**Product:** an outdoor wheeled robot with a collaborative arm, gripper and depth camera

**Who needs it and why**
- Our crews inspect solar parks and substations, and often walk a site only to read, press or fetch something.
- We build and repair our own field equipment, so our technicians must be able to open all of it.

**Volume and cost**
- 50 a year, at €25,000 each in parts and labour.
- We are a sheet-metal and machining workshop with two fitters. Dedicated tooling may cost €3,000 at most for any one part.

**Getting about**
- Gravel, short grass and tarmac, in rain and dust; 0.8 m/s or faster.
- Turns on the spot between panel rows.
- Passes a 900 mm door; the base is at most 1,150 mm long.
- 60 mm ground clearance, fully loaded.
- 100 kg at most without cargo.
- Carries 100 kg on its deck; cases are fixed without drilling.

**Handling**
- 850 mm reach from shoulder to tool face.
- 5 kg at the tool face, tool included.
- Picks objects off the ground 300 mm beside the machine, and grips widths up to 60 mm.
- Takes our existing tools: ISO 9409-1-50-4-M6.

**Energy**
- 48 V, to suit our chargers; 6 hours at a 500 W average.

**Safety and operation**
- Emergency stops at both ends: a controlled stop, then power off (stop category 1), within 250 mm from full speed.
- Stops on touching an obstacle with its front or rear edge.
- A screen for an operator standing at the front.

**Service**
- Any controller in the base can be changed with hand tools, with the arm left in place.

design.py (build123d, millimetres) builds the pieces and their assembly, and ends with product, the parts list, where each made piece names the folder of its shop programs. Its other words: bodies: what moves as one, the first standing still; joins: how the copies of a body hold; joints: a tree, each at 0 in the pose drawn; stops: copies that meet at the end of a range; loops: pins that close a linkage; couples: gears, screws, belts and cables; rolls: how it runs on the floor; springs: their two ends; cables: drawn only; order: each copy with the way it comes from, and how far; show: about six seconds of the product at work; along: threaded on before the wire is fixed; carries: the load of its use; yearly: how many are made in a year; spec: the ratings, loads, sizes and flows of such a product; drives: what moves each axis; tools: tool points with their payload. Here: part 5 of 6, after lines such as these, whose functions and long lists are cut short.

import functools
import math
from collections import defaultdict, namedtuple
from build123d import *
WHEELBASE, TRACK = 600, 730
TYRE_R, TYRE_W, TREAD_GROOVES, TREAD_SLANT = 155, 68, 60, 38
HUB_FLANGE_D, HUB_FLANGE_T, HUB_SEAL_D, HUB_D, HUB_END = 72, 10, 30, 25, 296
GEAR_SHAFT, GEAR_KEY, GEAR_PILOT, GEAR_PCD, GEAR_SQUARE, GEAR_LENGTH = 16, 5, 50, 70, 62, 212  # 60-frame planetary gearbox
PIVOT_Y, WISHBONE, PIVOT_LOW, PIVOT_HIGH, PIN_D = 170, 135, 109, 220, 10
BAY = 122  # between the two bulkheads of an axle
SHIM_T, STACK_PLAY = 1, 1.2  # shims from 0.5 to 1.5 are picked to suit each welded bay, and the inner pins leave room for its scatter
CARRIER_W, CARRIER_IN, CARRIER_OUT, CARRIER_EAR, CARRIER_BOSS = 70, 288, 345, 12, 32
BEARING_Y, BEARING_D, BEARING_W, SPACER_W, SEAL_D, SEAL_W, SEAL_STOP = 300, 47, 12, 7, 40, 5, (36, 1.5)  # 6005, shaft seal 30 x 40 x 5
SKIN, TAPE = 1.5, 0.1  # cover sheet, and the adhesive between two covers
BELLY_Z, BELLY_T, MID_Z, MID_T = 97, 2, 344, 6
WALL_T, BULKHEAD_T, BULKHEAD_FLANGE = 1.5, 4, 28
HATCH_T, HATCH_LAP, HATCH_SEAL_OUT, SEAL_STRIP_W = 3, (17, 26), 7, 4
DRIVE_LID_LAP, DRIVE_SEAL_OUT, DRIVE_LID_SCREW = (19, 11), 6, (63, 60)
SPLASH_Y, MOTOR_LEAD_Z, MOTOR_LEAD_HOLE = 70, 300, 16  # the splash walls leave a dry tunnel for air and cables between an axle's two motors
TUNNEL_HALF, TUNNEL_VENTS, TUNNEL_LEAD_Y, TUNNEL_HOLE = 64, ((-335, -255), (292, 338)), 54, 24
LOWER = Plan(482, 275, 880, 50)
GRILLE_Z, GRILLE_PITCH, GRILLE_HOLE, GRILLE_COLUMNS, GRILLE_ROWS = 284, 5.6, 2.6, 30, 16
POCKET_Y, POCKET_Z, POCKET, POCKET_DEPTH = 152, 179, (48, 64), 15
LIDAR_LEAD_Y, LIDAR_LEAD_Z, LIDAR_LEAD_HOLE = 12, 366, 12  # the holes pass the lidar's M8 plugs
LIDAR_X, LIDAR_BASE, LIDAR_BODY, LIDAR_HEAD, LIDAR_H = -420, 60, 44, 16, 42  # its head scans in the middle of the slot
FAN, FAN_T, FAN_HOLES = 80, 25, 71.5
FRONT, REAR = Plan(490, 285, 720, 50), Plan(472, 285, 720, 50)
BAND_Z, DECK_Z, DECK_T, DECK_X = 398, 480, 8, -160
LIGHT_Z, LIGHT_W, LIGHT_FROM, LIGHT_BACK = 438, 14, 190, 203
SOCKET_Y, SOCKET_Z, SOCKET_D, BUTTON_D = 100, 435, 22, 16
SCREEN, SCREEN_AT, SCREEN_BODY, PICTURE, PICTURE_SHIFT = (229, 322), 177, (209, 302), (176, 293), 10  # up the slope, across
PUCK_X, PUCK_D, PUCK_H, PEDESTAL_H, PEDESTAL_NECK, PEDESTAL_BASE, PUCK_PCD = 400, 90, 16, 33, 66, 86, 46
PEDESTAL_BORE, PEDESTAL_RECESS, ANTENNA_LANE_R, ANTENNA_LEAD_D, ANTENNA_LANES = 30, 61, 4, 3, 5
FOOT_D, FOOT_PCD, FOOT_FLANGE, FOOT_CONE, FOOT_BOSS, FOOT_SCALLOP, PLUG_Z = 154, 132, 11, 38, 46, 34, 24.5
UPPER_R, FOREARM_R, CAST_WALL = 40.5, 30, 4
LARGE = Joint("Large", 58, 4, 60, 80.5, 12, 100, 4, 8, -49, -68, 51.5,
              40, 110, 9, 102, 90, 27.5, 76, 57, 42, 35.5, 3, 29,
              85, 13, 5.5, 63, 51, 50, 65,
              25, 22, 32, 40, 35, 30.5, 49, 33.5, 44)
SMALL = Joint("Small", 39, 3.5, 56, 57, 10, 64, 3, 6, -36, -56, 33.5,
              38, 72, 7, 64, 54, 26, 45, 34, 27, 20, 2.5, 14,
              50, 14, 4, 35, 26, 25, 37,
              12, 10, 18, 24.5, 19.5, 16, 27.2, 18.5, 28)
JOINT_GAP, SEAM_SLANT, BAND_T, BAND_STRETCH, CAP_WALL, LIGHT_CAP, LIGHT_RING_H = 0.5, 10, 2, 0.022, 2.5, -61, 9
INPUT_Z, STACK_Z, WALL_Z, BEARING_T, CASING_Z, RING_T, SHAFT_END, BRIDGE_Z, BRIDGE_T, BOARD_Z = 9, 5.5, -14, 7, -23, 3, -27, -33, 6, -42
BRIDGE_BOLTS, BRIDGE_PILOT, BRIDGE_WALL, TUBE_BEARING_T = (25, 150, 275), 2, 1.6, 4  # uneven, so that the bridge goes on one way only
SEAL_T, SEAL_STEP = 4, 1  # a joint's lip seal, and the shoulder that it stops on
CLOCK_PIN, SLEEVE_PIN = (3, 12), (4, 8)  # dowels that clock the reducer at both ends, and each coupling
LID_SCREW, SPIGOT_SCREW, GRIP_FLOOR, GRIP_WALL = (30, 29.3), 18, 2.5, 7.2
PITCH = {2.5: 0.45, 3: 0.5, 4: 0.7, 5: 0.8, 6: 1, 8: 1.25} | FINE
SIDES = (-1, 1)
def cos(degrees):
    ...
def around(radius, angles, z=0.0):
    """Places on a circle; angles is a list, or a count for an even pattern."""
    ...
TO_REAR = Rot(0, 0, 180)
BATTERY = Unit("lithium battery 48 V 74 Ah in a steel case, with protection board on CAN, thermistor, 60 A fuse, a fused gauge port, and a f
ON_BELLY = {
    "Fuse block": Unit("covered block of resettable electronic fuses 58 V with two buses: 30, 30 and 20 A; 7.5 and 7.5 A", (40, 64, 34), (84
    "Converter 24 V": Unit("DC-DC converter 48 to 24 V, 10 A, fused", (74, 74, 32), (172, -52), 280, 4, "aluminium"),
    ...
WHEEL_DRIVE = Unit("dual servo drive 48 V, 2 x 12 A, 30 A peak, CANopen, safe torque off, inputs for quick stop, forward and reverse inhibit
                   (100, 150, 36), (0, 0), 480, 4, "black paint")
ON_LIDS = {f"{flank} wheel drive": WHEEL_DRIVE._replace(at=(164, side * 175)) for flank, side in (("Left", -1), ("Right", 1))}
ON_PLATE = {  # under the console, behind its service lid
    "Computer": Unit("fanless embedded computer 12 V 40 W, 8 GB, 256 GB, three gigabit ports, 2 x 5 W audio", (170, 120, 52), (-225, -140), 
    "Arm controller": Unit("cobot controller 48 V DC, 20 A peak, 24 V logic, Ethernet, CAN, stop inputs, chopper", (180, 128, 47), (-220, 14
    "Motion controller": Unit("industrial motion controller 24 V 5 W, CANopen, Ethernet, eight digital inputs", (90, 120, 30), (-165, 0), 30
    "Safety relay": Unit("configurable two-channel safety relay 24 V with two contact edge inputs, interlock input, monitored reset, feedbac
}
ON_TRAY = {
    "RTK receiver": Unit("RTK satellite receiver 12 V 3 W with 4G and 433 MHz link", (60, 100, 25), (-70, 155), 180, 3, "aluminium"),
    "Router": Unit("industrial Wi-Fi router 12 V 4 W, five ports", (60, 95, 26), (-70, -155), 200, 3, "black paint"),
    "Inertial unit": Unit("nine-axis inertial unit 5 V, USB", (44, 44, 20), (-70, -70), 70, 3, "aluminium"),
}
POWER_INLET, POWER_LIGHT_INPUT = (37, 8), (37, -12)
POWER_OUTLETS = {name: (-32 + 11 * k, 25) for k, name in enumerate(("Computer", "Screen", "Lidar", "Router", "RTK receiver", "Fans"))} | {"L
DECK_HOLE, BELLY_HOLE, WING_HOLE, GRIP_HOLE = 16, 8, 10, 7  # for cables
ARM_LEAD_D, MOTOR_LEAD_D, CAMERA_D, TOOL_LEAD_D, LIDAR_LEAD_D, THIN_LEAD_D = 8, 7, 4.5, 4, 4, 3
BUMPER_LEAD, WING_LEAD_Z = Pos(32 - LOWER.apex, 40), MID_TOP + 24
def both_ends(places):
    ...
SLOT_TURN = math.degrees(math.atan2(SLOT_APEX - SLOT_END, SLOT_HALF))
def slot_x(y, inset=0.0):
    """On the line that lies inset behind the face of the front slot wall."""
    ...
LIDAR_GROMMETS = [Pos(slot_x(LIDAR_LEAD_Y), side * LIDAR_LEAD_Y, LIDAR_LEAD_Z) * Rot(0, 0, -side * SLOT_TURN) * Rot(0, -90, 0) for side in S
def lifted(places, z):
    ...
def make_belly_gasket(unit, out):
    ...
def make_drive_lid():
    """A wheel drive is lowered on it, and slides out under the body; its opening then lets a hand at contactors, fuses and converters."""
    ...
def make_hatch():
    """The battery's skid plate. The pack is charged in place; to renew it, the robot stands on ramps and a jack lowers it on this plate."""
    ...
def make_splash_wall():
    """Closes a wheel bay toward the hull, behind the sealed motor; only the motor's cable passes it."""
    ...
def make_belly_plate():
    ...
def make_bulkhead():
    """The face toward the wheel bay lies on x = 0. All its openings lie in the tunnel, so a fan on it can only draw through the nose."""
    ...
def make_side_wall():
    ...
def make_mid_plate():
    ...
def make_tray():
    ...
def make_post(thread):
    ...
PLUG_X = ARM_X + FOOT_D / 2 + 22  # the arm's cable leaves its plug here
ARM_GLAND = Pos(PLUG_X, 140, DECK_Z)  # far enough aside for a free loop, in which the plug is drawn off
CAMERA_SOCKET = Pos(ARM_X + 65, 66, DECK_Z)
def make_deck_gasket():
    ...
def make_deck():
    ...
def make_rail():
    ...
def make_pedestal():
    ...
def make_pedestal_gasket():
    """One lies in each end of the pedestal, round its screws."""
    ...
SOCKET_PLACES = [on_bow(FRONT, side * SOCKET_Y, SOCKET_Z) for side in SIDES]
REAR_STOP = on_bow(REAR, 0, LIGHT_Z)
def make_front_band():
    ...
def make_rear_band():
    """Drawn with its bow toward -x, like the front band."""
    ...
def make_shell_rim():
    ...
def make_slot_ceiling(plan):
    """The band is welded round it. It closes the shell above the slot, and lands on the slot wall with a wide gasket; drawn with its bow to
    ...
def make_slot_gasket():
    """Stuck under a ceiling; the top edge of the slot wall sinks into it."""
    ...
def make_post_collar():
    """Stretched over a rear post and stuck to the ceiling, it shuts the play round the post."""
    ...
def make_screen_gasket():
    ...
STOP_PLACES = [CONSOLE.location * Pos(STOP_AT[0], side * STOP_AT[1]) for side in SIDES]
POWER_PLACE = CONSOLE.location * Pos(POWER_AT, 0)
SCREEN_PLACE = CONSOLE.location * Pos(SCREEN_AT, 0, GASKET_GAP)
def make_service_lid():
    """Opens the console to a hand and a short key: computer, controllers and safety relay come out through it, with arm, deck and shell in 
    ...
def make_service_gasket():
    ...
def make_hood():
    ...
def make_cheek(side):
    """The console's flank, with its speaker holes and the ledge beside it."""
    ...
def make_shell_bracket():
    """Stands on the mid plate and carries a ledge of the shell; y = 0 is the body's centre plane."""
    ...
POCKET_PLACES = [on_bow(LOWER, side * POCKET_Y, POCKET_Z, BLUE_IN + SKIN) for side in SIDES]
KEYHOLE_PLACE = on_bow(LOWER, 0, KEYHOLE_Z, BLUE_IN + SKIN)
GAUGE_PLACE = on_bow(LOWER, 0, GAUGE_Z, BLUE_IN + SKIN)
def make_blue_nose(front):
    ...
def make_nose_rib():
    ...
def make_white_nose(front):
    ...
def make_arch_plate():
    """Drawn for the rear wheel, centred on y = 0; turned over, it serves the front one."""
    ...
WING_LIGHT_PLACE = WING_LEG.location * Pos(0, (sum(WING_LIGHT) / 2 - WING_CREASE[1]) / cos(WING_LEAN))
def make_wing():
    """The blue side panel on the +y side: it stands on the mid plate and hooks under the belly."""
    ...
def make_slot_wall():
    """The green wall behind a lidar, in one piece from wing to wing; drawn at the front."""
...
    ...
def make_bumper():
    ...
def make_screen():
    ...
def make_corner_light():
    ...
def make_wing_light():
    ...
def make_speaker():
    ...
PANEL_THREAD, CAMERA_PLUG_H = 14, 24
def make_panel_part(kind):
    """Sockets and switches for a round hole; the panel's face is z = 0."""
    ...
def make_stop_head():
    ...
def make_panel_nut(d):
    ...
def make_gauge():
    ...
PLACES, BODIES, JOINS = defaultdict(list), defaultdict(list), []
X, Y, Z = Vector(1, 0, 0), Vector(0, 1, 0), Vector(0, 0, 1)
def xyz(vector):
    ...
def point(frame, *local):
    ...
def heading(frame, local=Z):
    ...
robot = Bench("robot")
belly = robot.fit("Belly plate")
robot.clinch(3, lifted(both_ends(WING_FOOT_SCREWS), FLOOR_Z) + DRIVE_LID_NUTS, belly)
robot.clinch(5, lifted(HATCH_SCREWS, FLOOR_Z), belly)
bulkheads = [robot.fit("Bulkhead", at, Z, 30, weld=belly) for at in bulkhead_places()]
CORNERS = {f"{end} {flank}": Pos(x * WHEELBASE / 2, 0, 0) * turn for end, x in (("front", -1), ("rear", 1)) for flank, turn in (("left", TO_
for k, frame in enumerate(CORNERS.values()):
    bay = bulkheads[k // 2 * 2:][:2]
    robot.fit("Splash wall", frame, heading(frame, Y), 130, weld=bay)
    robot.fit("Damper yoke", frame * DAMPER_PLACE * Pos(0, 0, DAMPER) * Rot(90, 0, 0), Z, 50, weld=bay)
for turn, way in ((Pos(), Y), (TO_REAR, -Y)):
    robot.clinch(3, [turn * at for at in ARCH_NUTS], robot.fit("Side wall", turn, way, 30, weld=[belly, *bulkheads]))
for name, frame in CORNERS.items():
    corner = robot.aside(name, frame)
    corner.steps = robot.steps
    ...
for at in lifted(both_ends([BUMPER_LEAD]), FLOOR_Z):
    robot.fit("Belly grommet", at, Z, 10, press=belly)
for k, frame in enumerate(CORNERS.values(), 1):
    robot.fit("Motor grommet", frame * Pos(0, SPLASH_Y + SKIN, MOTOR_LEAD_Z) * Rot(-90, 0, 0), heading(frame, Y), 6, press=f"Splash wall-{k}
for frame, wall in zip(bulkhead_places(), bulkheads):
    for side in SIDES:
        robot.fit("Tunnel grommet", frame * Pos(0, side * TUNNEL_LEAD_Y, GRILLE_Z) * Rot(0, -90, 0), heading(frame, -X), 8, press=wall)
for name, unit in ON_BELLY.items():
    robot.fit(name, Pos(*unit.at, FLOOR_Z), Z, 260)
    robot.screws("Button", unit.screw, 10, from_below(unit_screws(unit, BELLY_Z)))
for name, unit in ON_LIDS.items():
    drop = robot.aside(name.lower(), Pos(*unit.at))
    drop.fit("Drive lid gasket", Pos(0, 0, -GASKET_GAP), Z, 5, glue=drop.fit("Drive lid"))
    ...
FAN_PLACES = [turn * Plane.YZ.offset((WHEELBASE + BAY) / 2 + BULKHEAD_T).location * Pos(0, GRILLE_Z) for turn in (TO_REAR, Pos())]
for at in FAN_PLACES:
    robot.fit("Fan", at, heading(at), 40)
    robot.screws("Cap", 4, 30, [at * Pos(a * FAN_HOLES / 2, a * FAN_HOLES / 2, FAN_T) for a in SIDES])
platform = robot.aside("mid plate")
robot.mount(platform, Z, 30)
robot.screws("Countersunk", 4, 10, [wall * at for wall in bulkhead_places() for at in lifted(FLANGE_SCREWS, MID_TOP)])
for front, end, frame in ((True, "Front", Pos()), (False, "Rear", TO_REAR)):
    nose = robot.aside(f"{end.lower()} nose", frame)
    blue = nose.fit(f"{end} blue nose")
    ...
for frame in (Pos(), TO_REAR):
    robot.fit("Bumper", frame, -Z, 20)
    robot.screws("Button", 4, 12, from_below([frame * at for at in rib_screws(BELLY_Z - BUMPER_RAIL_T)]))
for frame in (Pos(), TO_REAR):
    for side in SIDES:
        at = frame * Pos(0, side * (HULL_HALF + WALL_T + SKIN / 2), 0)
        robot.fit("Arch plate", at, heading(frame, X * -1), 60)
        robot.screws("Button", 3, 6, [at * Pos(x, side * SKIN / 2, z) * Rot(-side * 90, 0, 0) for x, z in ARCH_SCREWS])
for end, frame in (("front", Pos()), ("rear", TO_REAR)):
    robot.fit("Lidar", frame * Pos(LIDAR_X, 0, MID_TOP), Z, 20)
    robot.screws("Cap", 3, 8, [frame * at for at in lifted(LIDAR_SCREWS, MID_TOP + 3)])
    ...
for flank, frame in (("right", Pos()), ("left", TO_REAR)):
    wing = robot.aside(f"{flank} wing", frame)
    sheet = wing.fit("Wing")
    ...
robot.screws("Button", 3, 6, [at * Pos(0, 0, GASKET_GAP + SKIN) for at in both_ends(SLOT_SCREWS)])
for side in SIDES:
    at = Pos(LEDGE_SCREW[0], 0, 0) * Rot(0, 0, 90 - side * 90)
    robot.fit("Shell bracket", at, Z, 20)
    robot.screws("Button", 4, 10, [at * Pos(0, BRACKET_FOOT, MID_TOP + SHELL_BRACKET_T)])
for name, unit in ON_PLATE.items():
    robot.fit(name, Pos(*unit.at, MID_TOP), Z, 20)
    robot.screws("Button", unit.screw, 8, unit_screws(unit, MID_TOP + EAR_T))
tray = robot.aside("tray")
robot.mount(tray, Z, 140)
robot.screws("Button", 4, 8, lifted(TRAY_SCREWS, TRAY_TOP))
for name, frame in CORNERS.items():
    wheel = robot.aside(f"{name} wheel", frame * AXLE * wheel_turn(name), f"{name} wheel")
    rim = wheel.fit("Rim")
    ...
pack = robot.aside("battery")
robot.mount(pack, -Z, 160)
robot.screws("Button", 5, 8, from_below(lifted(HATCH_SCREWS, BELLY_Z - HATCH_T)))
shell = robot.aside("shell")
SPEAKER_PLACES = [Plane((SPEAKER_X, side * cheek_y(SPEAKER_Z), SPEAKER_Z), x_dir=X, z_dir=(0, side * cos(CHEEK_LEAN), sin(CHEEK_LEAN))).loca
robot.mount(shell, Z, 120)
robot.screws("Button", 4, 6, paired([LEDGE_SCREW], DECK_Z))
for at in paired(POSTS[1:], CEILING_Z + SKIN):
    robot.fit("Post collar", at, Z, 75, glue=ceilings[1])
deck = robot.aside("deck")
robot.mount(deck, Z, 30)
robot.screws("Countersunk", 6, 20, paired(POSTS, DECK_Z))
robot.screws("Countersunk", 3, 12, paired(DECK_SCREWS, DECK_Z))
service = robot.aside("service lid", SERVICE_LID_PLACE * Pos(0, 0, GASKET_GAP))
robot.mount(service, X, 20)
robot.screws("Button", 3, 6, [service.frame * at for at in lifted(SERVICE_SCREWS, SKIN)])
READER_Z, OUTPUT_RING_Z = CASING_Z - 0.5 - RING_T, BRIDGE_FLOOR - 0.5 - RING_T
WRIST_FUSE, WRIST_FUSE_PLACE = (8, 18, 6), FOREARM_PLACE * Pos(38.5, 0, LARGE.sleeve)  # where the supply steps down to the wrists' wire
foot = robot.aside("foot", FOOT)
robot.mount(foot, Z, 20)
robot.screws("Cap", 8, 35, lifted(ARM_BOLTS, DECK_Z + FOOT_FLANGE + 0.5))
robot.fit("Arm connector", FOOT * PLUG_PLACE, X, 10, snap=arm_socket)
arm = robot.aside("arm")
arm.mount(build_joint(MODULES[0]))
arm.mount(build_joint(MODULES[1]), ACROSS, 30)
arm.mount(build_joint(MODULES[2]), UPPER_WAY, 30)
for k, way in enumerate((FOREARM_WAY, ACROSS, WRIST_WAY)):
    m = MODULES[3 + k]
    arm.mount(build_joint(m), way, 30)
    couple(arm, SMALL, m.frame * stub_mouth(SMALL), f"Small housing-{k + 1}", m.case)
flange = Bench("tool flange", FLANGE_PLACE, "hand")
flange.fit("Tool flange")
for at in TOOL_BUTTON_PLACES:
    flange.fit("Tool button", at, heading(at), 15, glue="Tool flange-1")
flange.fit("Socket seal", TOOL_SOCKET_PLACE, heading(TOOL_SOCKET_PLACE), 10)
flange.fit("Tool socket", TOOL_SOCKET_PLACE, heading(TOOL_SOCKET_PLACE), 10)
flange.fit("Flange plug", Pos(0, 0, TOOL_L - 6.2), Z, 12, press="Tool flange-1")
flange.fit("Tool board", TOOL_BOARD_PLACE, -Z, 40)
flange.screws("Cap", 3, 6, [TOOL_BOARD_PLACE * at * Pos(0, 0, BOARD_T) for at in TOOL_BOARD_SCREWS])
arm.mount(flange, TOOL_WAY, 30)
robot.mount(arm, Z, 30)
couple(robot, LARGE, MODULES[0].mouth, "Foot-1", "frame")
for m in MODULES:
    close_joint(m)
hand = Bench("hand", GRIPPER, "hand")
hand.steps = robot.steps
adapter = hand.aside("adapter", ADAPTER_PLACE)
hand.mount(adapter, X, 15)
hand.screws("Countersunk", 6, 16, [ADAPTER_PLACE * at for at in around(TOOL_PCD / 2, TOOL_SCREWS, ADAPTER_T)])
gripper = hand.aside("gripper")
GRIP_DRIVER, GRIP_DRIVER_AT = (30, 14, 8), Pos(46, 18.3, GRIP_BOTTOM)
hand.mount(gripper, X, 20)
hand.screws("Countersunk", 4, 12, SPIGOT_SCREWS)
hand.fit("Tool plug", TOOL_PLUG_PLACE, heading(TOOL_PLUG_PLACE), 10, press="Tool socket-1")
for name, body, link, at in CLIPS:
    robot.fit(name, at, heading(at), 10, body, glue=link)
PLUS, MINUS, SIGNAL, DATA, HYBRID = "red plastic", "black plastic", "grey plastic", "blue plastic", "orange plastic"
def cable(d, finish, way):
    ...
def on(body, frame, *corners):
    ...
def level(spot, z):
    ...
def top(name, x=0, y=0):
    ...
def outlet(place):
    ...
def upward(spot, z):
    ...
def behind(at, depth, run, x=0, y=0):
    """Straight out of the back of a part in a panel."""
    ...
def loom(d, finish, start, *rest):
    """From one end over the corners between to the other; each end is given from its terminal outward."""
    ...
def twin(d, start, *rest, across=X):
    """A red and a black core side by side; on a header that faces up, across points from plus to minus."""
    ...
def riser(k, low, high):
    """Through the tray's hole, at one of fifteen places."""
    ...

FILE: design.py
def tunnel(end, side, y=0, z=0, stop=None):
    """From a nose inward through the grommets of both bulkheads, or only as far as stop; y and z are measured from the grommets' centres."""
    nose, inside = (WHEELBASE + BAY) / 2 + 34, stop or (WHEELBASE - BAY) / 2 - 30
    return [Vector(end * x, side * TUNNEL_LEAD_Y + y, GRILLE_Z + z) for x in (nose, inside)]


PANEL_DEPTH = 28
CUP = Pos(0, 0, -POCKET_DEPTH)
MAIN_SWITCH, BRAKE_RELEASE = (TO_REAR * at * CUP for at in POCKET_PLACES)
DRIVE_NAMES = {-1: "Left wheel drive", 1: "Right wheel drive"}

# 48 V: battery, main switch, the two contactors in series, and the fuses
loom(7, PLUS, upward(top("Battery", 105, TUNNEL_LEAD_Y), GRILLE_Z + 4), *tunnel(1, 1, 0, 4)[::-1], behind(MAIN_SWITCH, PANEL_DEPTH, 26, 4.5))
loom(7, PLUS, behind(MAIN_SWITCH, PANEL_DEPTH, 26, -4.5), *tunnel(1, 1, 0, -4), upward(top("Contactor", 10, 20), GRILLE_Z - 4))
loom(7, PLUS, upward(top("Contactor", -12, 10), 190), upward(top("Second contactor", -10, 20), 190))
loom(7, PLUS, upward(top("Second contactor", -12, -20), 235), upward(top("Fuse block", 10, -14), 235))
twin(2, upward(top("Second contactor", 8, 22), 175), upward(top("Precharge unit", 8, -15), 175))
loom(4.5, PLUS, upward(top("Contactor", 12, 8), 178), upward(top("Fuse block", 12, 24), 178))
for k, side in enumerate(SIDES):
    loom(4.5, PLUS, upward(top("Fuse block", -12, 14 * k - 14), 165 + 38 * k), upward(top(DRIVE_NAMES[side], -35, -side * 60), 165 + 38 * k))
    loom(4.5, MINUS, upward(top("Battery", 105, side * 180), 275), upward(top(DRIVE_NAMES[side], -35, side * 20), 275))
for k, name in enumerate(("Converter 24 V", "Converter 12 V")):
    loom(3, PLUS, upward(top("Fuse block", 12, 10 * k), 158 + 12 * k), upward(top(name, -25, 0), 158 + 12 * k))
    loom(3, MINUS, upward(top("Battery", 112, 70 * k - 35), 266), upward(top(name, -15, 0), 266))
loom(4.5, PLUS, upward(top("Fuse block", -12, 20), 300), *riser(1, 330, 420), upward(top("Arm controller", 60, -20), 420))
loom(4.5, MINUS, upward(top("Battery", 70, -10), 300), *riser(0, 300, 426), upward(top("Arm controller", 60, -32), 426))
twin(3.2, behind(KEYHOLE_PLACE * CUP, PANEL_DEPTH, 24), (-402, -TUNNEL_LEAD_Y, 225), *tunnel(-1, -1, 0, -4), upward(top("Battery", -95, -TUNNEL_LEAD_Y), GRILLE_Z - 4))
loom(3, SIGNAL, behind(KEYHOLE_PLACE * CUP, PANEL_DEPTH, 14, 0, 5), (-420, -TUNNEL_LEAD_Y + 5, 225), *tunnel(-1, -1, 5, 1.5), upward(top("Battery", -82, -TUNNEL_LEAD_Y + 5), GRILLE_Z + 1.5))  # the pilot contact
twin(1.6, behind(GAUGE_PLACE, 12.2, 30), *tunnel(-1, -1, 1, 6), upward(top("Battery", -70, -TUNNEL_LEAD_Y + 1), GRILLE_Z + 6))

# The wheel motors: power, brake and encoder in one cable, with a loop for the suspension
for name, frame in CORNERS.items():
    end, side = (round(v / abs(v)) for v in (frame.position.X, heading(frame, Y).Y))
    gland = Vector(0, CARRIER_IN - GEAR_LENGTH + 20, TYRE_R + GEAR_SQUARE / 2 - 1)
    bay = on(f"{name} carrier", frame, gland, gland + Z * 25) + on("frame", frame, (0, 160, 255), (0, 135, MOTOR_LEAD_Z), (0, 18, MOTOR_LEAD_Z))
    past = [(200, side * 18, MOTOR_LEAD_Z)] if end > 0 else [(-200, side * 18, MOTOR_LEAD_Z), (110, side * 150, MOTOR_LEAD_Z)]
    pad = top(DRIVE_NAMES[side], 25 + 10 * end, side * (-45 if end > 0 else 0))
    cable(MOTOR_LEAD_D, HYBRID, bay + on("frame", Pos(), *past, level(pad, MOTOR_LEAD_Z), pad))
loom(3, DATA, upward(top(DRIVE_NAMES[-1], -15, 55), 215), upward(top(DRIVE_NAMES[1], -15, -55), 215))
loom(3, DATA, upward(top(DRIVE_NAMES[1], -25, -30), 310), *riser(14, 310, 414), upward(top("Motion controller", 30, -45), 414))
loom(3, DATA, upward(top("Battery", 80, 90), 310), *riser(2, 310, 420), upward(top("Motion controller", 20, 30), 420))  # the pack's state of charge, and whether it is charging

# The arm's cable, in a free loop from its plug to its gland, and the camera's
ARM_LEAD, ARM_LOOP_Z = Vector(PLUG_X, PLUG_OUTLET, DECK_Z + PLUG_Z), DECK_Z + GLAND_H + 29
GLAND_AT = ARM_GLAND.position
loom(ARM_LEAD_D, MINUS, [ARM_LEAD, ARM_LEAD + Y * 30], level(GLAND_AT - Y * 46, ARM_LOOP_Z), level(GLAND_AT, ARM_LOOP_Z), level(GLAND_AT, 410), (170, GLAND_AT.Y, 440),
     upward(top("Arm controller", 60, 10), 440))
loom(CAMERA_D, MINUS, behind(CAMERA_SOCKET, PANEL_DEPTH, 25), (230, 72, 427), (160, 66, 455), upward(top("Computer", 50, 40), 455))

# 24 V and the stop circuit
twin(2, upward(top("Converter 24 V", 5, 20), 318), *riser(12, 318, 444), upward(top("Safety relay", 0, -30), 444))
twin(2, upward(top("Converter 24 V", -5, 20), 324), *riser(9, 324, 408), upward(top("Motion controller", 30, -30), 408))
for name, x, y, k, z, at in (("Contactor", 0, -15, 7, 450, -22), ("Second contactor", 8, 0, 5, 438, -18), ("Precharge unit", -8, 15, 8, 456, -26)):  # coils, and the contactors' mirror contacts
    loom(3, SIGNAL, upward(top(name, x, y), 255), *riser(k, 320, z), upward(top("Safety relay", 6, at), z))
for side, places in ((-1, (3, 6)), (1, (11, 10))):  # to each wheel drive: both channels of safe torque off, with 24 V for logic and brakes; quick stop, both inhibits and brake release
    for k, (place, x) in enumerate(zip(places, (-5, 5))):
        z = 461 + 3 * side - 12 * k
        loom(4, SIGNAL, upward(top(DRIVE_NAMES[side], x, -side * 62), 245), *riser(place, 316 - 8 * k, z), upward(top("Safety relay", -6, -18 + 7 * side + 5 * k), z))
loom(4, SIGNAL, upward(top("Safety relay", 6, -8), 442), upward(top("Motion controller", -30, -8), 442))  # stop, both bumpers, charging, brake release
twin(1.4, behind(POWER_PLACE, PANEL_DEPTH, 20, 0, 4), (-300, 24, 452), upward(top("Safety relay", -6, 24), 452))  # reset
twin(1.4, behind(BRAKE_RELEASE, PANEL_DEPTH, 20), *tunnel(1, -1, 0, 4, 324), (324, -TUNNEL_LEAD_Y, 440), (290, -90, 440), (150, -90, 440), upward(top("Safety relay", 6, 24), 440))
loom(3, SIGNAL, upward(top("Safety relay", 0, -13), 462), upward(top("Arm controller", -20, -40), 462))
for channel in SIDES:
    for k, at in enumerate(STOP_PLACES):
        twin(1.4, behind(at, PANEL_DEPTH, 15, 3 * channel), (-300, 180 * k - 90 + 5 * channel, 458), upward(top("Safety relay", 0, 16 * k + 3 * channel), 458))
    twin(1.4, behind(TO_REAR * REAR_STOP, PANEL_DEPTH, 15, 3 * channel), (300, 4 * channel - 105, 452), (150, 4 * channel - 105, 452), upward(top("Safety relay", 6, 8 + 3 * channel), 452))
twin(1.4, behind(POWER_PLACE, PANEL_DEPTH, 12), (-300, -45, 434), upward(top("Motion controller", -20, -45), 434))
FRONT_EDGE, REAR_EDGE = (at.position for at in lifted(both_ends([BUMPER_LEAD]), BELLY_Z))
loom(THIN_LEAD_D, MINUS, upward(FRONT_EDGE, 130), *tunnel(-1, 1, 0, -5, 276), (-276, TUNNEL_LEAD_Y, 440), upward(top("Safety relay", 0, 29), 440))
loom(THIN_LEAD_D, MINUS, upward(REAR_EDGE, 130), *tunnel(1, -1, -1, -5, 304), (304, -TUNNEL_LEAD_Y - 1, 446), (290, -80, 446), (150, -80, 446), upward(top("Safety relay", 6, 30), 446))
twin(1.4, behind(KEYHOLE_PLACE * CUP, PANEL_DEPTH, 14, 0, -5), (-420, TUNNEL_LEAD_Y - 1, 225), *tunnel(-1, 1, -1, 5.5, 290), (-290, TUNNEL_LEAD_Y - 1, 446),
     upward(top("Safety relay", -6, 30), 446))  # the charge socket's plug switch

# 12 V: from the power board's fuses
twin(3, upward(outlet(POWER_INLET), 402), *riser(13, 305, 402)[::-1], upward(top("Converter 12 V", 5, 18), 305), across=Y)
loom(1.6, SIGNAL, upward(top("Motion controller", 38, -15), 396), upward(outlet(POWER_LIGHT_INPUT), 396))
for name, z, x, y in (("Computer", 418, 60, 30), ("Router", 392, -5, 35), ("RTK receiver", 388, 0, -35)):
    twin(2, upward(outlet(POWER_OUTLETS[name]), z), upward(top(name, x, y), z))
SCREEN_BACK = SCREEN_DEPTH + 16
twin(2, upward(outlet(POWER_OUTLETS["Screen"]), 434), (-200, 40, 434), behind(SCREEN_PLACE, SCREEN_BACK, 30, 50, 40))


def lidar_lead(frame, k, z):
    """From a lidar's back straight through one of its two grommets, and up behind the slot wall."""
    at = frame * LIDAR_GROMMETS[k]
    reach = (slot_x(LIDAR_LEAD_Y) - LIDAR_X - LIDAR_BODY / 2) / cos(SLOT_TURN)
    return [point(at, 0, 0, reach), *upward(point(at, 0, 0, -18), z)]


for end, frame in zip(SIDES, (Pos(), TO_REAR)):
    loom(LIDAR_LEAD_D, MINUS, upward(outlet(POWER_OUTLETS["Lidar"]) + Y * end * 2, 432), lidar_lead(frame, end < 0, 432))
    loom(LIDAR_LEAD_D, DATA, upward(top("Router", 20 * end, 10), 424), *[(150, -20, 424)] * (end > 0), lidar_lead(frame, end > 0, 424))
for end, at in zip(SIDES, FAN_PLACES):
    inward = tunnel(end, -end, 5 * end, 0, 314)[1]
    fan, rise = Vector(point(at, 0, 0, FAN_T / 2).X, -end * FAN / 2, GRILLE_Z), 436 if end < 0 else 464
    twin(1.4, upward(outlet(POWER_OUTLETS["Fans"]) + Y * end * 1.5, rise), *[(310, -20, rise)] * (end > 0), level(inward, rise), inward, [fan, Vector(fan.X, inward.Y, GRILLE_Z)])

# The lights hang in two chains, one on each side
for side in SIDES:
    front, rear = (Vector(end * (plan.apex - LIGHT_BACK + 12), side * (plan.half - SKIN - 5), LIGHT_Z) for end, plan in ((-1, FRONT), (1, REAR)))
    wing = (Pos() if side > 0 else TO_REAR) * WING_LIGHT_PLACE
    inside = Y * side * -18
    twin(1.4, upward(outlet(POWER_OUTLETS["Lights"]) + Y * side * 1.5, LIGHT_Z - 6), [front, front + inside])
    twin(1.4, [front + X * 8, front + X * 8 + inside], [rear, rear + inside])
    loom(THIN_LEAD_D, MINUS, [rear - X * 8, rear - X * 8 + inside * 1.6], (0, side * (LOWER.half - 30), WING_LEAD_Z), (0, side * (LOWER.half + 25), WING_LEAD_Z), behind(wing, SKIN + 5, 14, 0, 60))

# Data
loom(5, MINUS, upward(top("Computer", -20, 40), 450), behind(SCREEN_PLACE, SCREEN_BACK, 45, 50, -40))
for k, (name, x, y) in enumerate((("Computer", 60, -10), ("Arm controller", 60, -45), ("Motion controller", 30, 10))):
    loom(4, DATA, upward(top("Router", -10 + 10 * k, -20 + 10 * k), 446 - 12 * k), upward(top(name, x, y), 446 - 12 * k))
for name, z, y in (("Inertial unit", 422, 10), ("RTK receiver", 434, 20)):
    loom(3, SIGNAL, upward(top(name, 0, -12), z), upward(top("Computer", 50, y), z))
ANTENNA_LEADS = [(MINUS, top("RTK receiver", 10, y)) for y in (30, 22, 14)] + [(MINUS, top("Router", -10, 20)), (SIGNAL, top("Computer", 40, 40))]  # satellites, 4G, 433 MHz, Wi-Fi; the microphones' USB
for k, ((finish, start), lane) in enumerate(zip(ANTENNA_LEADS, around(ANTENNA_LANE_R, ANTENNA_LANES, PEDESTAL_H))):
    loom(ANTENNA_LEAD_D, finish, upward(start, 464), (150, 120 - 8 * k, 464), (330, 120 - 8 * k, 444 + 3 * k), upward(Vector(PUCK_X, 0, DECK_Z) + lane.position, 444 + 3 * k))
for k, (band, pocket) in enumerate(zip(SOCKET_PLACES, POCKET_PLACES)):
    side, ends = SIDES[k], [top("Computer", -60 + 20 * k, 10), top("Computer", -60 + 20 * k, 30)]
    loom(4, (DATA, SIGNAL)[k], behind(band, PANEL_DEPTH, 40), upward(ends[0], SOCKET_Z))
    nose, inward = tunnel(-1, side, 4 * side, 2, 324)
    loom(4, (DATA, SIGNAL)[k], behind(pocket * CUP, PANEL_DEPTH, 25), nose, inward, level(inward, 424), upward(ends[1], 424))
    twin(1.4, behind(SPEAKER_PLACES[k], 24, 15), upward(top("Computer", -10 + 10 * k, 10), 500))


# =====================================================================================================================
# The product
# =====================================================================================================================
SHEET, BAR, CAST, STAINLESS = "aluminium 5052-H32", "aluminium 6061-T6", "aluminium A356", "stainless steel 303"
WHITE, BLUE, DARK, BLACK, SILVER, RED, GREEN = "#f1f1f1 paint", "#1c6fdc paint", "#2e2f31 paint", "#202022 paint", "#b4b6ba paint", "#b5232b paint", "#4fd69c plastic"
SLOT_GREEN = "#2f8f6e paint"
WHEEL_MOTOR = "servo gear motor 48 V 400 W, planetary gearbox 50 to 1, 55 N m, IP65, with brake and encoder"
DAMPER_UNIT = "coil-over oil damper 125 mm between eyes, with elastomer buffers at both ends"
REDUCER_25 = "hollow strain wave reducer size 25, high torque, 100 to 1, 87 N m rated, 140 lasting, 204 peak, with crossed roller output bearing"
REDUCER_14 = "hollow strain wave reducer size 14, high torque, 100 to 1, 10 N m rated, 14 lasting, 36 peak, with crossed roller output bearing"
MOTOR_85 = "frameless motor 85 x 13, 48 V 13 A, 3200 rpm, 1.65 N m, 5 N m peak"
MOTOR_50 = "frameless motor 50 x 14, 48 V 4.4 A, 0.42 N m, 1.2 N m peak"
TUBE_BEARING_LARGE, TUBE_BEARING_SMALL = "thin section ball bearing 6705, 25 x 32 x 4, radial, 1.1 kN", "thin section ball bearing 6701, 12 x 18 x 4, radial, 0.9 kN"
ROTOR_BEARING_LARGE, ROTOR_BEARING_SMALL = "thin section ball bearing 6810 C3, 50 x 65 x 7, radial, 6.1 kN", "thin section ball bearing 6805 C3, 25 x 37 x 7, radial, 4.3 kN"
GRIP_UNIT = "sealed gear motor 24 V: brushless motor 22 mm 12 W with encoder, planetary stages and a self-locking worm of 30 to 1; 6 rpm, 4 N m at 0.5 A, 5.5 N m at 0.7 A"
PAUSE_KEY = "round lit key 55 mm with a ring of LEDs, 24 V 1 W"
SCREEN_UNIT = "open-frame touch screen 13.3 inch, 12 V 10 W, HDMI"
STOP_UNIT = "emergency stop button 16 mm, two normally closed contacts, 24 V 3 A"
STANDARDS = {"Cap": "ISO4762", "Button": "ISO7380", "Countersunk": "ISO10642", "Set": "ISO4026"}


def made(folder, material, finish, **words):
    return {"folder": folder, "material": material, "finish": finish, **words}


def bought(name, finish=None, grams=None, **words):
    return {"bought": name, **({"finish": finish, "grams": grams} if finish else {}), **words}


def threads(places, d, depth, male=False, pitch=None):
    """Threads that run from each place against its z."""
    return [{"male": male, "d": d, "pitch": pitch or PITCH[d], "from": xyz(at.position), "to": xyz(point(at, 0, 0, -depth))} for at in places]


def panel_thread(d):
    return threads([Pos()], d, PANEL_THREAD, male=True, pitch=1)


if __name__ == "__main__":
    assembly = Compound(children=[
        *[at * make_belly_plate() for at in PLACES["Belly plate"]],  # Belly plate
        *[at * make_bulkhead() for at in PLACES["Bulkhead"]],  # Bulkhead
        *[at * make_side_wall() for at in PLACES["Side wall"]],  # Side wall
        *[at * make_splash_wall() for at in PLACES["Splash wall"]],  # Splash wall
        *[at * make_hatch() for at in PLACES["Hatch"]],  # Hatch
        *[at * make_drive_lid() for at in PLACES["Drive lid"]],  # Drive lid
        *[at * make_mid_plate() for at in PLACES["Mid plate"]],  # Mid plate
        *[at * make_tray() for at in PLACES["Tray"]],  # Tray
        *[at * make_post(6) for at in PLACES["Corner post"]],  # Corner post
        *[at * make_post(8) for at in PLACES["Arm post"]],  # Arm post
        *[at * make_deck() for at in PLACES["Deck"]],  # Deck
        *[at * make_rail() for at in PLACES["Rail"]],  # Rail
        *[at * make_pedestal() for at in PLACES["Pedestal"]],  # Pedestal
        *[at * make_front_band() for at in PLACES["Front band"]],  # Front band
        *[at * make_rear_band() for at in PLACES["Rear band"]],  # Rear band
        *[at * make_shell_rim() for at in PLACES["Shell rim"]],  # Shell rim
        *[at * make_hood() for at in PLACES["Hood"]],  # Hood
        *[at * make_service_lid() for at in PLACES["Service lid"]],  # Service lid
        *[at * make_cheek(-1) for at in PLACES["Left cheek"]],  # Left cheek
        *[at * make_cheek(1) for at in PLACES["Right cheek"]],  # Right cheek
        *[at * make_white_nose(True) for at in PLACES["Front white nose"]],  # Front white nose
        *[at * make_white_nose(False) for at in PLACES["Rear white nose"]],  # Rear white nose
        *[at * make_shell_bracket() for at in PLACES["Shell bracket"]],  # Shell bracket
        *[at * make_blue_nose(True) for at in PLACES["Front blue nose"]],  # Front blue nose
        *[at * make_blue_nose(False) for at in PLACES["Rear blue nose"]],  # Rear blue nose
        *[at * make_nose_rib() for at in PLACES["Nose rib"]],  # Nose rib
        *[at * make_wing() for at in PLACES["Wing"]],  # Wing
        *[at * make_arch_plate() for at in PLACES["Arch plate"]],  # Arch plate
        *[at * make_slot_wall() for at in PLACES["Slot wall"]],  # Slot wall
        *[at * make_slot_sill() for at in PLACES["Slot sill"]],  # Slot sill
        *[at * make_slot_ceiling(FRONT) for at in PLACES["Front slot ceiling"]],  # Front slot ceiling
        *[at * make_slot_ceiling(REAR) for at in PLACES["Rear slot ceiling"]],  # Rear slot ceiling
        *[at * make_socket_pocket() for at in PLACES["Socket pocket"]],  # Socket pocket
        *[at * make_charge_holder() for at in PLACES["Charge holder"]],  # Charge holder
        *[at * make_air_box() for at in PLACES["Air box"]],  # Air box
        *[at * make_screen_clamp() for at in PLACES["Screen clamp"]],  # Screen clamp
        *[at * make_wishbone() for at in PLACES["Wishbone"]],  # Wishbone
        *[at * make_hub_carrier() for at in PLACES["Hub carrier"]],  # Hub carrier
        *[at * make_pivot_pin(INNER_SPAN) for at in PLACES["Inner pin"]],  # Inner pin
        *[at * make_pivot_pin(OUTER_SPAN) for at in PLACES["Outer pin"]],  # Outer pin
        *[at * make_damper_yoke() for at in PLACES["Damper yoke"]],  # Damper yoke
        *[at * make_deck_gasket() for at in PLACES["Deck gasket"]],  # Deck gasket
        *[at * make_belly_gasket(BATTERY, HATCH_SEAL_OUT) for at in PLACES["Hatch gasket"]],  # Hatch gasket
        *[at * make_foot_gasket() for at in PLACES["Foot gasket"]],  # Foot gasket
        *[at * make_screen_gasket() for at in PLACES["Screen gasket"]],  # Screen gasket
        *[at * make_belly_gasket(WHEEL_DRIVE, DRIVE_SEAL_OUT) for at in PLACES["Drive lid gasket"]],  # Drive lid gasket
        *[at * make_service_gasket() for at in PLACES["Service gasket"]],  # Service gasket
        *[at * make_slot_gasket() for at in PLACES["Slot gasket"]],  # Slot gasket
        *[at * make_corner_gasket() for at in PLACES["Corner gasket"]],  # Corner gasket
        *[at * make_post_collar() for at in PLACES["Post collar"]],  # Post collar
        *[at * make_pedestal_gasket() for at in PLACES["Pedestal gasket"]],  # Pedestal gasket
        *[at * make_bearing_spacer() for at in PLACES["Bearing spacer"]],  # Bearing spacer
        *[at * make_inner_spacer() for at in PLACES["Inner spacer"]],  # Inner spacer
        *[at * make_hub() for at in PLACES["Hub"]],  # Hub
        *[at * make_rim() for at in PLACES["Rim"]],  # Rim
        *[at * make_hub_cap() for at in PLACES["Hub cap"]],  # Hub cap
        *[at * make_spring() for at in PLACES["Spring"]],  # Spring
        *[at * make_spring_retainer() for at in PLACES["Spring retainer"]],  # Spring retainer
        *[at * make_foot() for at in PLACES["Foot"]],  # Foot
        *[at * make_upper_arm() for at in PLACES["Upper arm"]],  # Upper arm
        *[at * make_forearm() for at in PLACES["Forearm"]],  # Forearm
        *[at * make_tool_flange() for at in PLACES["Tool flange"]],  # Tool flange
        *[at * make_tool_board() for at in PLACES["Tool board"]],  # Tool board
        *[at * make_lead_clip(UPPER_R) for at in PLACES["Upper arm clip"]],  # Upper arm clip
        *[at * make_lead_clip(FOREARM_R) for at in PLACES["Forearm clip"]],  # Forearm clip
        *[at * make_housing(LARGE) for at in PLACES["Large housing"]],  # Large housing
        *[at * make_cap(LARGE, LARGE.cap) for at in PLACES["Large cap"]],  # Large cap
        *[at * make_gasket(LARGE) for at in PLACES["Large gasket"]],  # Large gasket
        *[at * make_cable_sleeve(LARGE) for at in PLACES["Large cable sleeve"]],  # Large cable sleeve
        *[at * make_hollow_screw(LARGE) for at in PLACES["Large hollow screw"]],  # Large hollow screw
        *[at * make_band(LARGE) for at in PLACES["Large band"]],  # Large band
        *[at * make_motor_casing(LARGE) for at in PLACES["Large motor casing"]],  # Large motor casing
        *[at * make_rotor_shaft(LARGE) for at in PLACES["Large rotor shaft"]],  # Large rotor shaft
        *[at * make_output_ring(LARGE) for at in PLACES["Large output ring"]],  # Large output ring
        *[at * make_wire_tube(LARGE) for at in PLACES["Large wire tube"]],  # Large wire tube
        *[at * make_brake_washer(LARGE) for at in PLACES["Large brake washer"]],  # Large brake washer
        *[at * make_brake_hub(LARGE) for at in PLACES["Large brake hub"]],  # Large brake hub
        *[at * make_wave_spring(LARGE, 0.6) for at in PLACES["Large wave spring"]],  # Large wave spring
        *[at * make_brake_star(LARGE) for at in PLACES["Large brake star"]],  # Large brake star
        *[at * make_bridge(LARGE) for at in PLACES["Large bridge"]],  # Large bridge
        *[at * make_driver_board(LARGE) for at in PLACES["Large driver board"]],  # Large driver board
        *[at * make_housing(SMALL) for at in PLACES["Small housing"]],  # Small housing
        *[at * make_cap(SMALL, SMALL.cap) for at in PLACES["Small cap"]],  # Small cap
        *[at * make_gasket(SMALL) for at in PLACES["Small gasket"]],  # Small gasket
        *[at * make_cable_sleeve(SMALL) for at in PLACES["Small cable sleeve"]],  # Small cable sleeve
        *[at * make_hollow_screw(SMALL) for at in PLACES["Small hollow screw"]],  # Small hollow screw
        *[at * make_band(SMALL) for at in PLACES["Small band"]],  # Small band
        *[at * make_motor_casing(SMALL) for at in PLACES["Small motor casing"]],  # Small motor casing
        *[at * make_rotor_shaft(SMALL) for at in PLACES["Small rotor shaft"]],  # Small rotor shaft
        *[at * make_output_ring(SMALL) for at in PLACES["Small output ring"]],  # Small output ring
        *[at * make_wire_tube(SMALL) for at in PLACES["Small wire tube"]],  # Small wire tube
        *[at * make_brake_washer(SMALL) for at in PLACES["Small brake washer"]],  # Small brake washer
        *[at * make_brake_hub(SMALL) for at in PLACES["Small brake hub"]],  # Small brake hub
        *[at * make_wave_spring(SMALL, 0.3) for at in PLACES["Small wave spring"]],  # Small wave spring

        *[at * make_brake_star(SMALL) for at in PLACES["Small brake star"]],  # Small brake star
        *[at * make_bridge(SMALL) for at in PLACES["Small bridge"]],  # Small bridge
        *[at * make_driver_board(SMALL) for at in PLACES["Small driver board"]],  # Small driver board
        *[at * make_cap(SMALL, LIGHT_CAP) for at in PLACES["Light cap"]],  # Light cap
        *[at * make_light_ring() for at in PLACES["Light ring"]],  # Light ring
        *[at * make_power_board() for at in PLACES["Power board"]],  # Power board
        *[at * make_adapter() for at in PLACES["Adapter"]],  # Adapter
        *[at * make_gripper_body() for at in PLACES["Gripper body"]],  # Gripper body
        *[at * make_gripper_lid() for at in PLACES["Gripper lid"]],  # Gripper lid
        *[at * make_finger() for at in PLACES["Finger"]],  # Finger
        *[at * make_crank(1) for at in PLACES["Driven crank"]],  # Driven crank
        *[at * make_crank(-1) for at in PLACES["Idler crank"]],  # Idler crank
        *[at * make_link() for at in PLACES["Link"]],  # Link
        *[at * make_pad() for at in PLACES["Finger pad"]],  # Finger pad
        *[at * make_camera_bracket() for at in PLACES["Camera bracket"]],  # Camera bracket
        *[at * make_tyre() for at in PLACES["Tyre"]],  # Tyre
        *[at * make_gear_motor() for at in PLACES["Wheel gear motor"]],  # Wheel gear motor
        *[at * make_gear_shaft() for at in PLACES["Wheel gear shaft"]],  # Wheel gear shaft
        *[at * make_damper_body() for at in PLACES["Damper body"]],  # Damper body
        *[at * make_damper_rod() for at in PLACES["Damper rod"]],  # Damper rod
        *[at * make_inner_ring(HUB_D, BEARING_D, BEARING_W) for at in PLACES["Hub bearing inner ring"]],  # Hub bearing inner ring
        *[at * make_outer_ring(HUB_D, BEARING_D, BEARING_W) for at in PLACES["Hub bearing outer ring"]],  # Hub bearing outer ring
        *[at * make_lip_seal(HUB_SEAL_D, SEAL_D, SEAL_W) for at in PLACES["Hub seal"]],  # Hub seal
        *[at * make_clip(CIRCLIP[0], 31, CIRCLIP[2], 3) for at in PLACES["Circlip"]],  # Circlip
        *[at * make_clip(E_CLIP[0], 16, E_CLIP[2], 6.5) for at in PLACES["E-clip"]],  # E-clip
        *[at * make_bush() for at in PLACES["Bush"]],  # Bush
        *[at * make_ring(PIN_D + 0.1, 16, 0, SHIM_T) for at in PLACES["Shim"]],  # Shim
        *[at * make_reducer_case(LARGE) for at in PLACES["Large reducer case"]],  # Large reducer case
        *[at * make_reducer_output(LARGE) for at in PLACES["Large reducer output"]],  # Large reducer output
        *[at * make_reducer_input(LARGE) for at in PLACES["Large reducer input"]],  # Large reducer input
        *[at * make_stator(LARGE) for at in PLACES["Large stator"]],  # Large stator
        *[at * make_rotor(LARGE) for at in PLACES["Large rotor"]],  # Large rotor
        *[at * make_ball_ring(LARGE.bearing, LARGE.bearing_d, BEARING_T) for at in PLACES["Large bearing inner ring"]],  # Large bearing inner ring
        *[at * make_race_ring(LARGE.bearing, LARGE.bearing_d, BEARING_T) for at in PLACES["Large bearing outer ring"]],  # Large bearing outer ring
        *[at * make_inner_ring(LARGE.tube, LARGE.tube_bearing, TUBE_BEARING_T) for at in PLACES["Large tube bearing inner ring"]],  # Large tube bearing inner ring
        *[at * make_outer_ring(LARGE.tube, LARGE.tube_bearing, TUBE_BEARING_T) for at in PLACES["Large tube bearing outer ring"]],  # Large tube bearing outer ring
        *[at * make_lip_seal(LARGE.spigot, LARGE.flange_d + 2 * SEAL_STEP, SEAL_T) for at in PLACES["Large lip seal"]],  # Large lip seal
        *[at * make_ring(*encoder_ring_d(LARGE, False), READER_Z, READER_Z + RING_T) for at in PLACES["Large rotor encoder ring"]],  # Large rotor encoder ring
        *[at * make_ring(*encoder_ring_d(LARGE, True), OUTPUT_RING_Z, OUTPUT_RING_Z + RING_T) for at in PLACES["Large output encoder ring"]],  # Large output encoder ring
        *[at * make_reducer_case(SMALL) for at in PLACES["Small reducer case"]],  # Small reducer case
        *[at * make_reducer_output(SMALL) for at in PLACES["Small reducer output"]],  # Small reducer output
        *[at * make_reducer_input(SMALL) for at in PLACES["Small reducer input"]],  # Small reducer input
        *[at * make_stator(SMALL) for at in PLACES["Small stator"]],  # Small stator
        *[at * make_rotor(SMALL) for at in PLACES["Small rotor"]],  # Small rotor
        *[at * make_ball_ring(SMALL.bearing, SMALL.bearing_d, BEARING_T) for at in PLACES["Small bearing inner ring"]],  # Small bearing inner ring
        *[at * make_race_ring(SMALL.bearing, SMALL.bearing_d, BEARING_T) for at in PLACES["Small bearing outer ring"]],  # Small bearing outer ring
        *[at * make_inner_ring(SMALL.tube, SMALL.tube_bearing, TUBE_BEARING_T) for at in PLACES["Small tube bearing inner ring"]],  # Small tube bearing inner ring
        *[at * make_outer_ring(SMALL.tube, SMALL.tube_bearing, TUBE_BEARING_T) for at in PLACES["Small tube bearing outer ring"]],  # Small tube bearing outer ring
        *[at * make_lip_seal(SMALL.spigot, SMALL.flange_d + 2 * SEAL_STEP, SEAL_T) for at in PLACES["Small lip seal"]],  # Small lip seal
        *[at * make_ring(*encoder_ring_d(SMALL, False), READER_Z, READER_Z + RING_T) for at in PLACES["Small rotor encoder ring"]],  # Small rotor encoder ring
        *[at * make_ring(*encoder_ring_d(SMALL, True), OUTPUT_RING_Z, OUTPUT_RING_Z + RING_T) for at in PLACES["Small output encoder ring"]],  # Small output encoder ring
        *[at * make_block(READER, 1.7) for at in PLACES["Encoder reader"]],  # Encoder reader
        *[at * make_solenoid() for at in PLACES["Brake solenoid"]],  # Brake solenoid
        *[at * make_ring(MOTOR_GUARD[1], MOTOR_GUARD[0], 0, MOTOR_GUARD[2]) for at in PLACES["Motor lead guard"]],  # Motor lead guard
        *[at * make_ring(ENCODER_GUARD[1], ENCODER_GUARD[0], 0, ENCODER_GUARD[2]) for at in PLACES["Encoder lead guard"]],  # Encoder lead guard
        *[at * make_block(WRIST_FUSE, 1) for at in PLACES["Wrist fuse"]],  # Wrist fuse
        *[at * make_lid_button("bezel") for at in PLACES["Pause key bezel"]],  # Pause key bezel
        *[at * make_lid_button("key") for at in PLACES["Pause key"]],  # Pause key
        *[at * make_tool_button() for at in PLACES["Tool button"]],  # Tool button
        *[at * make_service_socket() for at in PLACES["Tool socket"]],  # Tool socket
        *[at * make_tool_plug() for at in PLACES["Tool plug"]],  # Tool plug
        *[at * make_grommet(TOOL_HOLE, 6, 0) for at in PLACES["Flange plug"]],  # Flange plug
        *[at * make_arm_plug() for at in PLACES["Arm connector"]],  # Arm connector
        *[at * make_arm_socket() for at in PLACES["Arm socket"]],  # Arm socket
        *[at * make_face_seal(*ARM_SEAL) for at in PLACES["Arm socket seal"]],  # Arm socket seal
        *[at * make_face_seal(*M8_SEAL) for at in PLACES["Socket seal"]],  # Socket seal
        *[at * make_dowel(*CLOCK_PIN) for at in PLACES["Dowel 3x12"]],  # Dowel 3x12
        *[at * make_dowel(*SLEEVE_PIN) for at in PLACES["Dowel 4x8"]],  # Dowel 4x8
        *[at * make_dowel(4, 16) for at in PLACES["Dowel 4x16"]],  # Dowel 4x16
        *[at * make_dowel(4, 22) for at in PLACES["Dowel 4x22"]],  # Dowel 4x22
        *[at * make_dowel(6, 12) for at in PLACES["Dowel 6x12"]],  # Dowel 6x12
        *[at * make_dowel(6, 20) for at in PLACES["Dowel 6x20"]],  # Dowel 6x20
        *[at * make_grip_motor() for at in PLACES["Gripper motor"]],  # Gripper motor
        *[at * make_grip_shaft() for at in PLACES["Gripper motor shaft"]],  # Gripper motor shaft
        *[at * make_service_socket() for at in PLACES["Service socket"]],  # Service socket
        *[at * make_block(GRIP_DRIVER, 2) for at in PLACES["Gripper driver"]],  # Gripper driver
        *[at * make_camera() for at in PLACES["Depth camera"]],  # Depth camera
        *[at * make_unit(BATTERY) for at in PLACES["Battery"]],  # Battery
        *[at * make_unit(ON_BELLY["Fuse block"]) for at in PLACES["Fuse block"]],  # Fuse block
        *[at * make_unit(ON_LIDS["Left wheel drive"]) for at in PLACES["Left wheel drive"]],  # Left wheel drive
        *[at * make_unit(ON_LIDS["Right wheel drive"]) for at in PLACES["Right wheel drive"]],  # Right wheel drive
        *[at * make_unit(ON_BELLY["Converter 24 V"]) for at in PLACES["Converter 24 V"]],  # Converter 24 V
        *[at * make_unit(ON_BELLY["Converter 12 V"]) for at in PLACES["Converter 12 V"]],  # Converter 12 V
        *[at * make_unit(ON_BELLY["Contactor"]) for at in PLACES["Contactor"]],  # Contactor
        *[at * make_unit(ON_BELLY["Second contactor"]) for at in PLACES["Second contactor"]],  # Second contactor
        *[at * make_unit(ON_BELLY["Precharge unit"]) for at in PLACES["Precharge unit"]],  # Precharge unit
        *[at * make_unit(ON_PLATE["Computer"]) for at in PLACES["Computer"]],  # Computer
        *[at * make_unit(ON_PLATE["Arm controller"]) for at in PLACES["Arm controller"]],  # Arm controller
        *[at * make_unit(ON_PLATE["Motion controller"]) for at in PLACES["Motion controller"]],  # Motion controller
        *[at * make_unit(ON_TRAY["RTK receiver"]) for at in PLACES["RTK receiver"]],  # RTK receiver
        *[at * make_unit(ON_TRAY["Router"]) for at in PLACES["Router"]],  # Router
        *[at * make_unit(ON_PLATE["Safety relay"]) for at in PLACES["Safety relay"]],  # Safety relay
        *[at * make_unit(ON_TRAY["Inertial unit"]) for at in PLACES["Inertial unit"]],  # Inertial unit
        *[at * make_fan() for at in PLACES["Fan"]],  # Fan
        *[at * make_block(FILTER, 0) for at in PLACES["Air filter"]],  # Air filter
        *[at * make_lidar() for at in PLACES["Lidar"]],  # Lidar
        *[at * make_puck() for at in PLACES["Antenna puck"]],  # Antenna puck
        *[at * make_bumper() for at in PLACES["Bumper"]],  # Bumper
        *[at * make_screen() for at in PLACES["Screen"]],  # Screen
        *[at * make_block((*PICTURE, 1), 0.5) for at in PLACES["Screen glass"]],  # Screen glass
        *[at * make_corner_light() for at in PLACES["Corner light"]],  # Corner light
        *[at * make_wing_light() for at in PLACES["Wing light"]],  # Wing light
        *[at * make_speaker() for at in PLACES["Speaker"]],  # Speaker
        *[at * make_gauge() for at in PLACES["Battery gauge"]],  # Battery gauge
        *[at * make_panel_part("usb") for at in PLACES["USB socket"]],  # USB socket
        *[at * make_panel_part("network") for at in PLACES["Network socket"]],  # Network socket
        *[at * make_panel_part("charge") for at in PLACES["Charge socket"]],  # Charge socket
        *[at * make_panel_part("main") for at in PLACES["Main switch"]],  # Main switch
        *[at * make_panel_part("release") for at in PLACES["Brake release button"]],  # Brake release button
        *[at * make_panel_part("camera") for at in PLACES["Camera socket"]],  # Camera socket
        *[at * make_panel_part("power") for at in PLACES["Power button"]],  # Power button
        *[at * make_panel_part("stop") for at in PLACES["Stop button"]],  # Stop button
        *[at * make_stop_head() for at in PLACES["Stop button head"]],  # Stop button head
        *[at * make_panel_nut(16) for at in PLACES["Panel nut M16"]],  # Panel nut M16
        *[at * make_panel_nut(22) for at in PLACES["Panel nut M22"]],  # Panel nut M22
        *[at * make_standoff() for at in PLACES["Standoff"]],  # Standoff
        *[at * make_gland() for at in PLACES["Cable gland"]],  # Cable gland
        *[at * make_panel_nut(16) for at in PLACES["Gland nut"]],  # Gland nut
        *[at * make_antenna_grommet() for at in PLACES["Antenna grommet"]],  # Antenna grommet
        *[at * make_grommet(MOTOR_LEAD_HOLE, SKIN, MOTOR_LEAD_D, True) for at in PLACES["Motor grommet"]],  # Motor grommet
        *[at * make_grommet(TUNNEL_HOLE, BULKHEAD_T, 18) for at in PLACES["Tunnel grommet"]],  # Tunnel grommet
        *[at * make_grommet(BELLY_HOLE, BELLY_T, THIN_LEAD_D, True) for at in PLACES["Belly grommet"]],  # Belly grommet
        *[at * make_grommet(WING_HOLE, SKIN, THIN_LEAD_D, True) for at in PLACES["Wing grommet"]],  # Wing grommet
        *[at * make_grommet(LIDAR_LEAD_HOLE, SKIN, LIDAR_LEAD_D, True) for at in PLACES["Lidar grommet"]],  # Lidar grommet
        *[at * make_grommet(GRIP_HOLE, GRIP_WALL, TOOL_LEAD_D, True) for at in PLACES["Gripper grommet"]],  # Gripper grommet
        *[at * make_clinch_nut(3) for at in PLACES["Clinch nut M3"]],  # Clinch nut M3
        *[at * make_clinch_nut(5) for at in PLACES["Clinch nut M5"]],  # Clinch nut M5
        *[at * make_key_seal() for at in PLACES["Key seal"]],  # Key seal
        *[at * make_screw("Button", 3, 6) for at in PLACES["Button screw M3x6"]],  # Button screw M3x6
        *[at * make_screw("Button", 3, 8) for at in PLACES["Button screw M3x8"]],  # Button screw M3x8
        *[at * make_screw("Button", 3, 20) for at in PLACES["Button screw M3x20"]],  # Button screw M3x20
        *[at * make_screw("Button", 4, 6) for at in PLACES["Button screw M4x6"]],  # Button screw M4x6
        *[at * make_screw("Button", 4, 8) for at in PLACES["Button screw M4x8"]],  # Button screw M4x8
        *[at * make_screw("Button", 4, 10) for at in PLACES["Button screw M4x10"]],  # Button screw M4x10
        *[at * make_screw("Button", 4, 12) for at in PLACES["Button screw M4x12"]],  # Button screw M4x12
        *[at * make_screw("Button", 5, 8) for at in PLACES["Button screw M5x8"]],  # Button screw M5x8
        *[at * make_screw("Button", 6, 12) for at in PLACES["Button screw M6x12"]],  # Button screw M6x12
        *[at * make_screw("Cap", 2.5, 45) for at in PLACES["Cap screw M2.5x45"]],  # Cap screw M2.5x45
        *[at * make_screw("Cap", 3, 6) for at in PLACES["Cap screw M3x6"]],  # Cap screw M3x6
        *[at * make_screw("Cap", 3, 8) for at in PLACES["Cap screw M3x8"]],  # Cap screw M3x8
        *[at * make_screw("Cap", 3, 10) for at in PLACES["Cap screw M3x10"]],  # Cap screw M3x10
        *[at * make_screw("Cap", 3, 16) for at in PLACES["Cap screw M3x16"]],  # Cap screw M3x16
        *[at * make_screw("Cap", 3, 45) for at in PLACES["Cap screw M3x45"]],  # Cap screw M3x45
        *[at * make_screw("Cap", 4, 12) for at in PLACES["Cap screw M4x12"]],  # Cap screw M4x12
        *[at * make_screw("Cap", 4, 20) for at in PLACES["Cap screw M4x20"]],  # Cap screw M4x20
        *[at * make_screw("Cap", 4, 30) for at in PLACES["Cap screw M4x30"]],  # Cap screw M4x30
        *[at * make_screw("Cap", 4, 50) for at in PLACES["Cap screw M4x50"]],  # Cap screw M4x50
        *[at * make_screw("Cap", 5, 14) for at in PLACES["Cap screw M5x14"]],  # Cap screw M5x14
        *[at * make_screw("Cap", 5, 16) for at in PLACES["Cap screw M5x16"]],  # Cap screw M5x16
        *[at * make_screw("Cap", 6, 20) for at in PLACES["Cap screw M6x20"]],  # Cap screw M6x20
        *[at * make_screw("Cap", 8, 20) for at in PLACES["Cap screw M8x20"]],  # Cap screw M8x20
        *[at * make_screw("Cap", 8, 35) for at in PLACES["Cap screw M8x35"]],  # Cap screw M8x35
        *[at * make_screw("Countersunk", 3, 8) for at in PLACES["Countersunk screw M3x8"]],  # Countersunk screw M3x8
        *[at * make_screw("Countersunk", 3, 10) for at in PLACES["Countersunk screw M3x10"]],  # Countersunk screw M3x10
        *[at * make_screw("Countersunk", 3, 12) for at in PLACES["Countersunk screw M3x12"]],  # Countersunk screw M3x12
        *[at * make_screw("Countersunk", 4, 10) for at in PLACES["Countersunk screw M4x10"]],  # Countersunk screw M4x10
        *[at * make_screw("Countersunk", 4, 12) for at in PLACES["Countersunk screw M4x12"]],  # Countersunk screw M4x12
        *[at * make_screw("Countersunk", 6, 16) for at in PLACES["Countersunk screw M6x16"]],  # Countersunk screw M6x16
        *[at * make_screw("Countersunk", 6, 20) for at in PLACES["Countersunk screw M6x20"]],  # Countersunk screw M6x20
        *[at * make_screw("Set", 3, 8) for at in PLACES["Set screw M3x8"]],  # Set screw M3x8
    ])

product = {
    "name": "Outdoor mobile manipulator",
    "yearly": 50,
    "pieces": {
        "Belly plate": made("belly_plate", SHEET, DARK),
        "Bulkhead": made("bulkhead", SHEET, DARK),
        "Side wall": made("side_wall", SHEET, DARK),
        "Splash wall": made("splash_wall", SHEET, DARK),
        "Hatch": made("hatch", SHEET, DARK),
        "Drive lid": made("drive_lid", SHEET, DARK),
        "Mid plate": made("mid_plate", SHEET, "#77797c paint"),
        "Tray": made("tray", SHEET, "aluminium"),
        "Corner post": made("corner_post", BAR, "aluminium"),
        "Arm post": made("arm_post", BAR, "aluminium"),
        "Deck": made("deck", BAR, BLACK),
        "Rail": made("rail", "aluminium 6063-T6", BLACK),
        "Pedestal": made("pedestal", BAR, BLACK),
        "Front band": made("front_band", SHEET, WHITE),
        "Rear band": made("rear_band", SHEET, WHITE),
        "Shell rim": made("shell_rim", SHEET, WHITE),
        "Hood": made("hood", SHEET, WHITE),
        "Service lid": made("service_lid", SHEET, WHITE),
        "Left cheek": made("left_cheek", SHEET, WHITE),
        "Right cheek": made("right_cheek", SHEET, WHITE),
        "Front white nose": made("front_white_nose", SHEET, WHITE),
        "Rear white nose": made("rear_white_nose", SHEET, WHITE),
        "Shell bracket": made("shell_bracket", SHEET, "aluminium"),
        "Front blue nose": made("front_blue_nose", SHEET, BLUE),
        "Rear blue nose": made("rear_blue_nose", SHEET, BLUE),
        "Nose rib": made("nose_rib", SHEET, BLUE),
        "Wing": made("wing", SHEET, BLUE),
        "Arch plate": made("arch_plate", SHEET, "#58595b paint"),
        "Slot wall": made("slot_wall", SHEET, SLOT_GREEN),
        "Slot sill": made("slot_sill", SHEET, SLOT_GREEN),
        "Front slot ceiling": made("front_slot_ceiling", SHEET, WHITE),
        "Rear slot ceiling": made("rear_slot_ceiling", SHEET, WHITE),
        "Socket pocket": made("socket_pocket", "PA12", BLUE),
        "Charge holder": made("charge_holder", "PA12", "black plastic"),
        "Air box": made("air_box", "PA12", "black plastic"),
        "Screen clamp": made("screen_clamp", "PA12", "black plastic"),
        "Wishbone": made("wishbone", BAR, BLACK),
        "Hub carrier": made("hub_carrier", BAR, BLACK),
        "Inner pin": made("inner_pin", STAINLESS, "stainless steel"),
        "Outer pin": made("outer_pin", STAINLESS, "stainless steel"),
        "Damper yoke": made("damper_yoke", BAR, DARK),
        "Deck gasket": made("deck_gasket", "foam", "black rubber"),
        "Hatch gasket": made("hatch_gasket", "foam", "black rubber"),
        "Foot gasket": made("foot_gasket", "foam", "black rubber"),
        "Screen gasket": made("screen_gasket", "foam", "black rubber"),
        "Drive lid gasket": made("drive_lid_gasket", "foam", "black rubber"),
        "Service gasket": made("service_gasket", "foam", "black rubber"),
        "Slot gasket": made("slot_gasket", "foam", "black rubber"),
        "Corner gasket": made("corner_gasket", "foam", "black rubber"),
        "Post collar": made("post_collar", "foam", "black rubber"),
        "Pedestal gasket": made("pedestal_gasket", "foam", "black rubber"),
        "Bearing spacer": made("bearing_spacer", BAR, "aluminium"),
        "Inner spacer": made("inner_spacer", "steel C45", "blackened steel"),
        "Hub": made("hub", "steel C45", "zinc steel"),
        "Rim": made("rim", BAR, "aluminium", inside="black paint"),
        "Hub cap": made("hub_cap", BAR, "aluminium"),
        "Spring": made("spring", "spring steel", RED),
        "Spring retainer": made("spring_retainer", BAR, "aluminium"),
        "Foot": made("foot", CAST, SILVER),
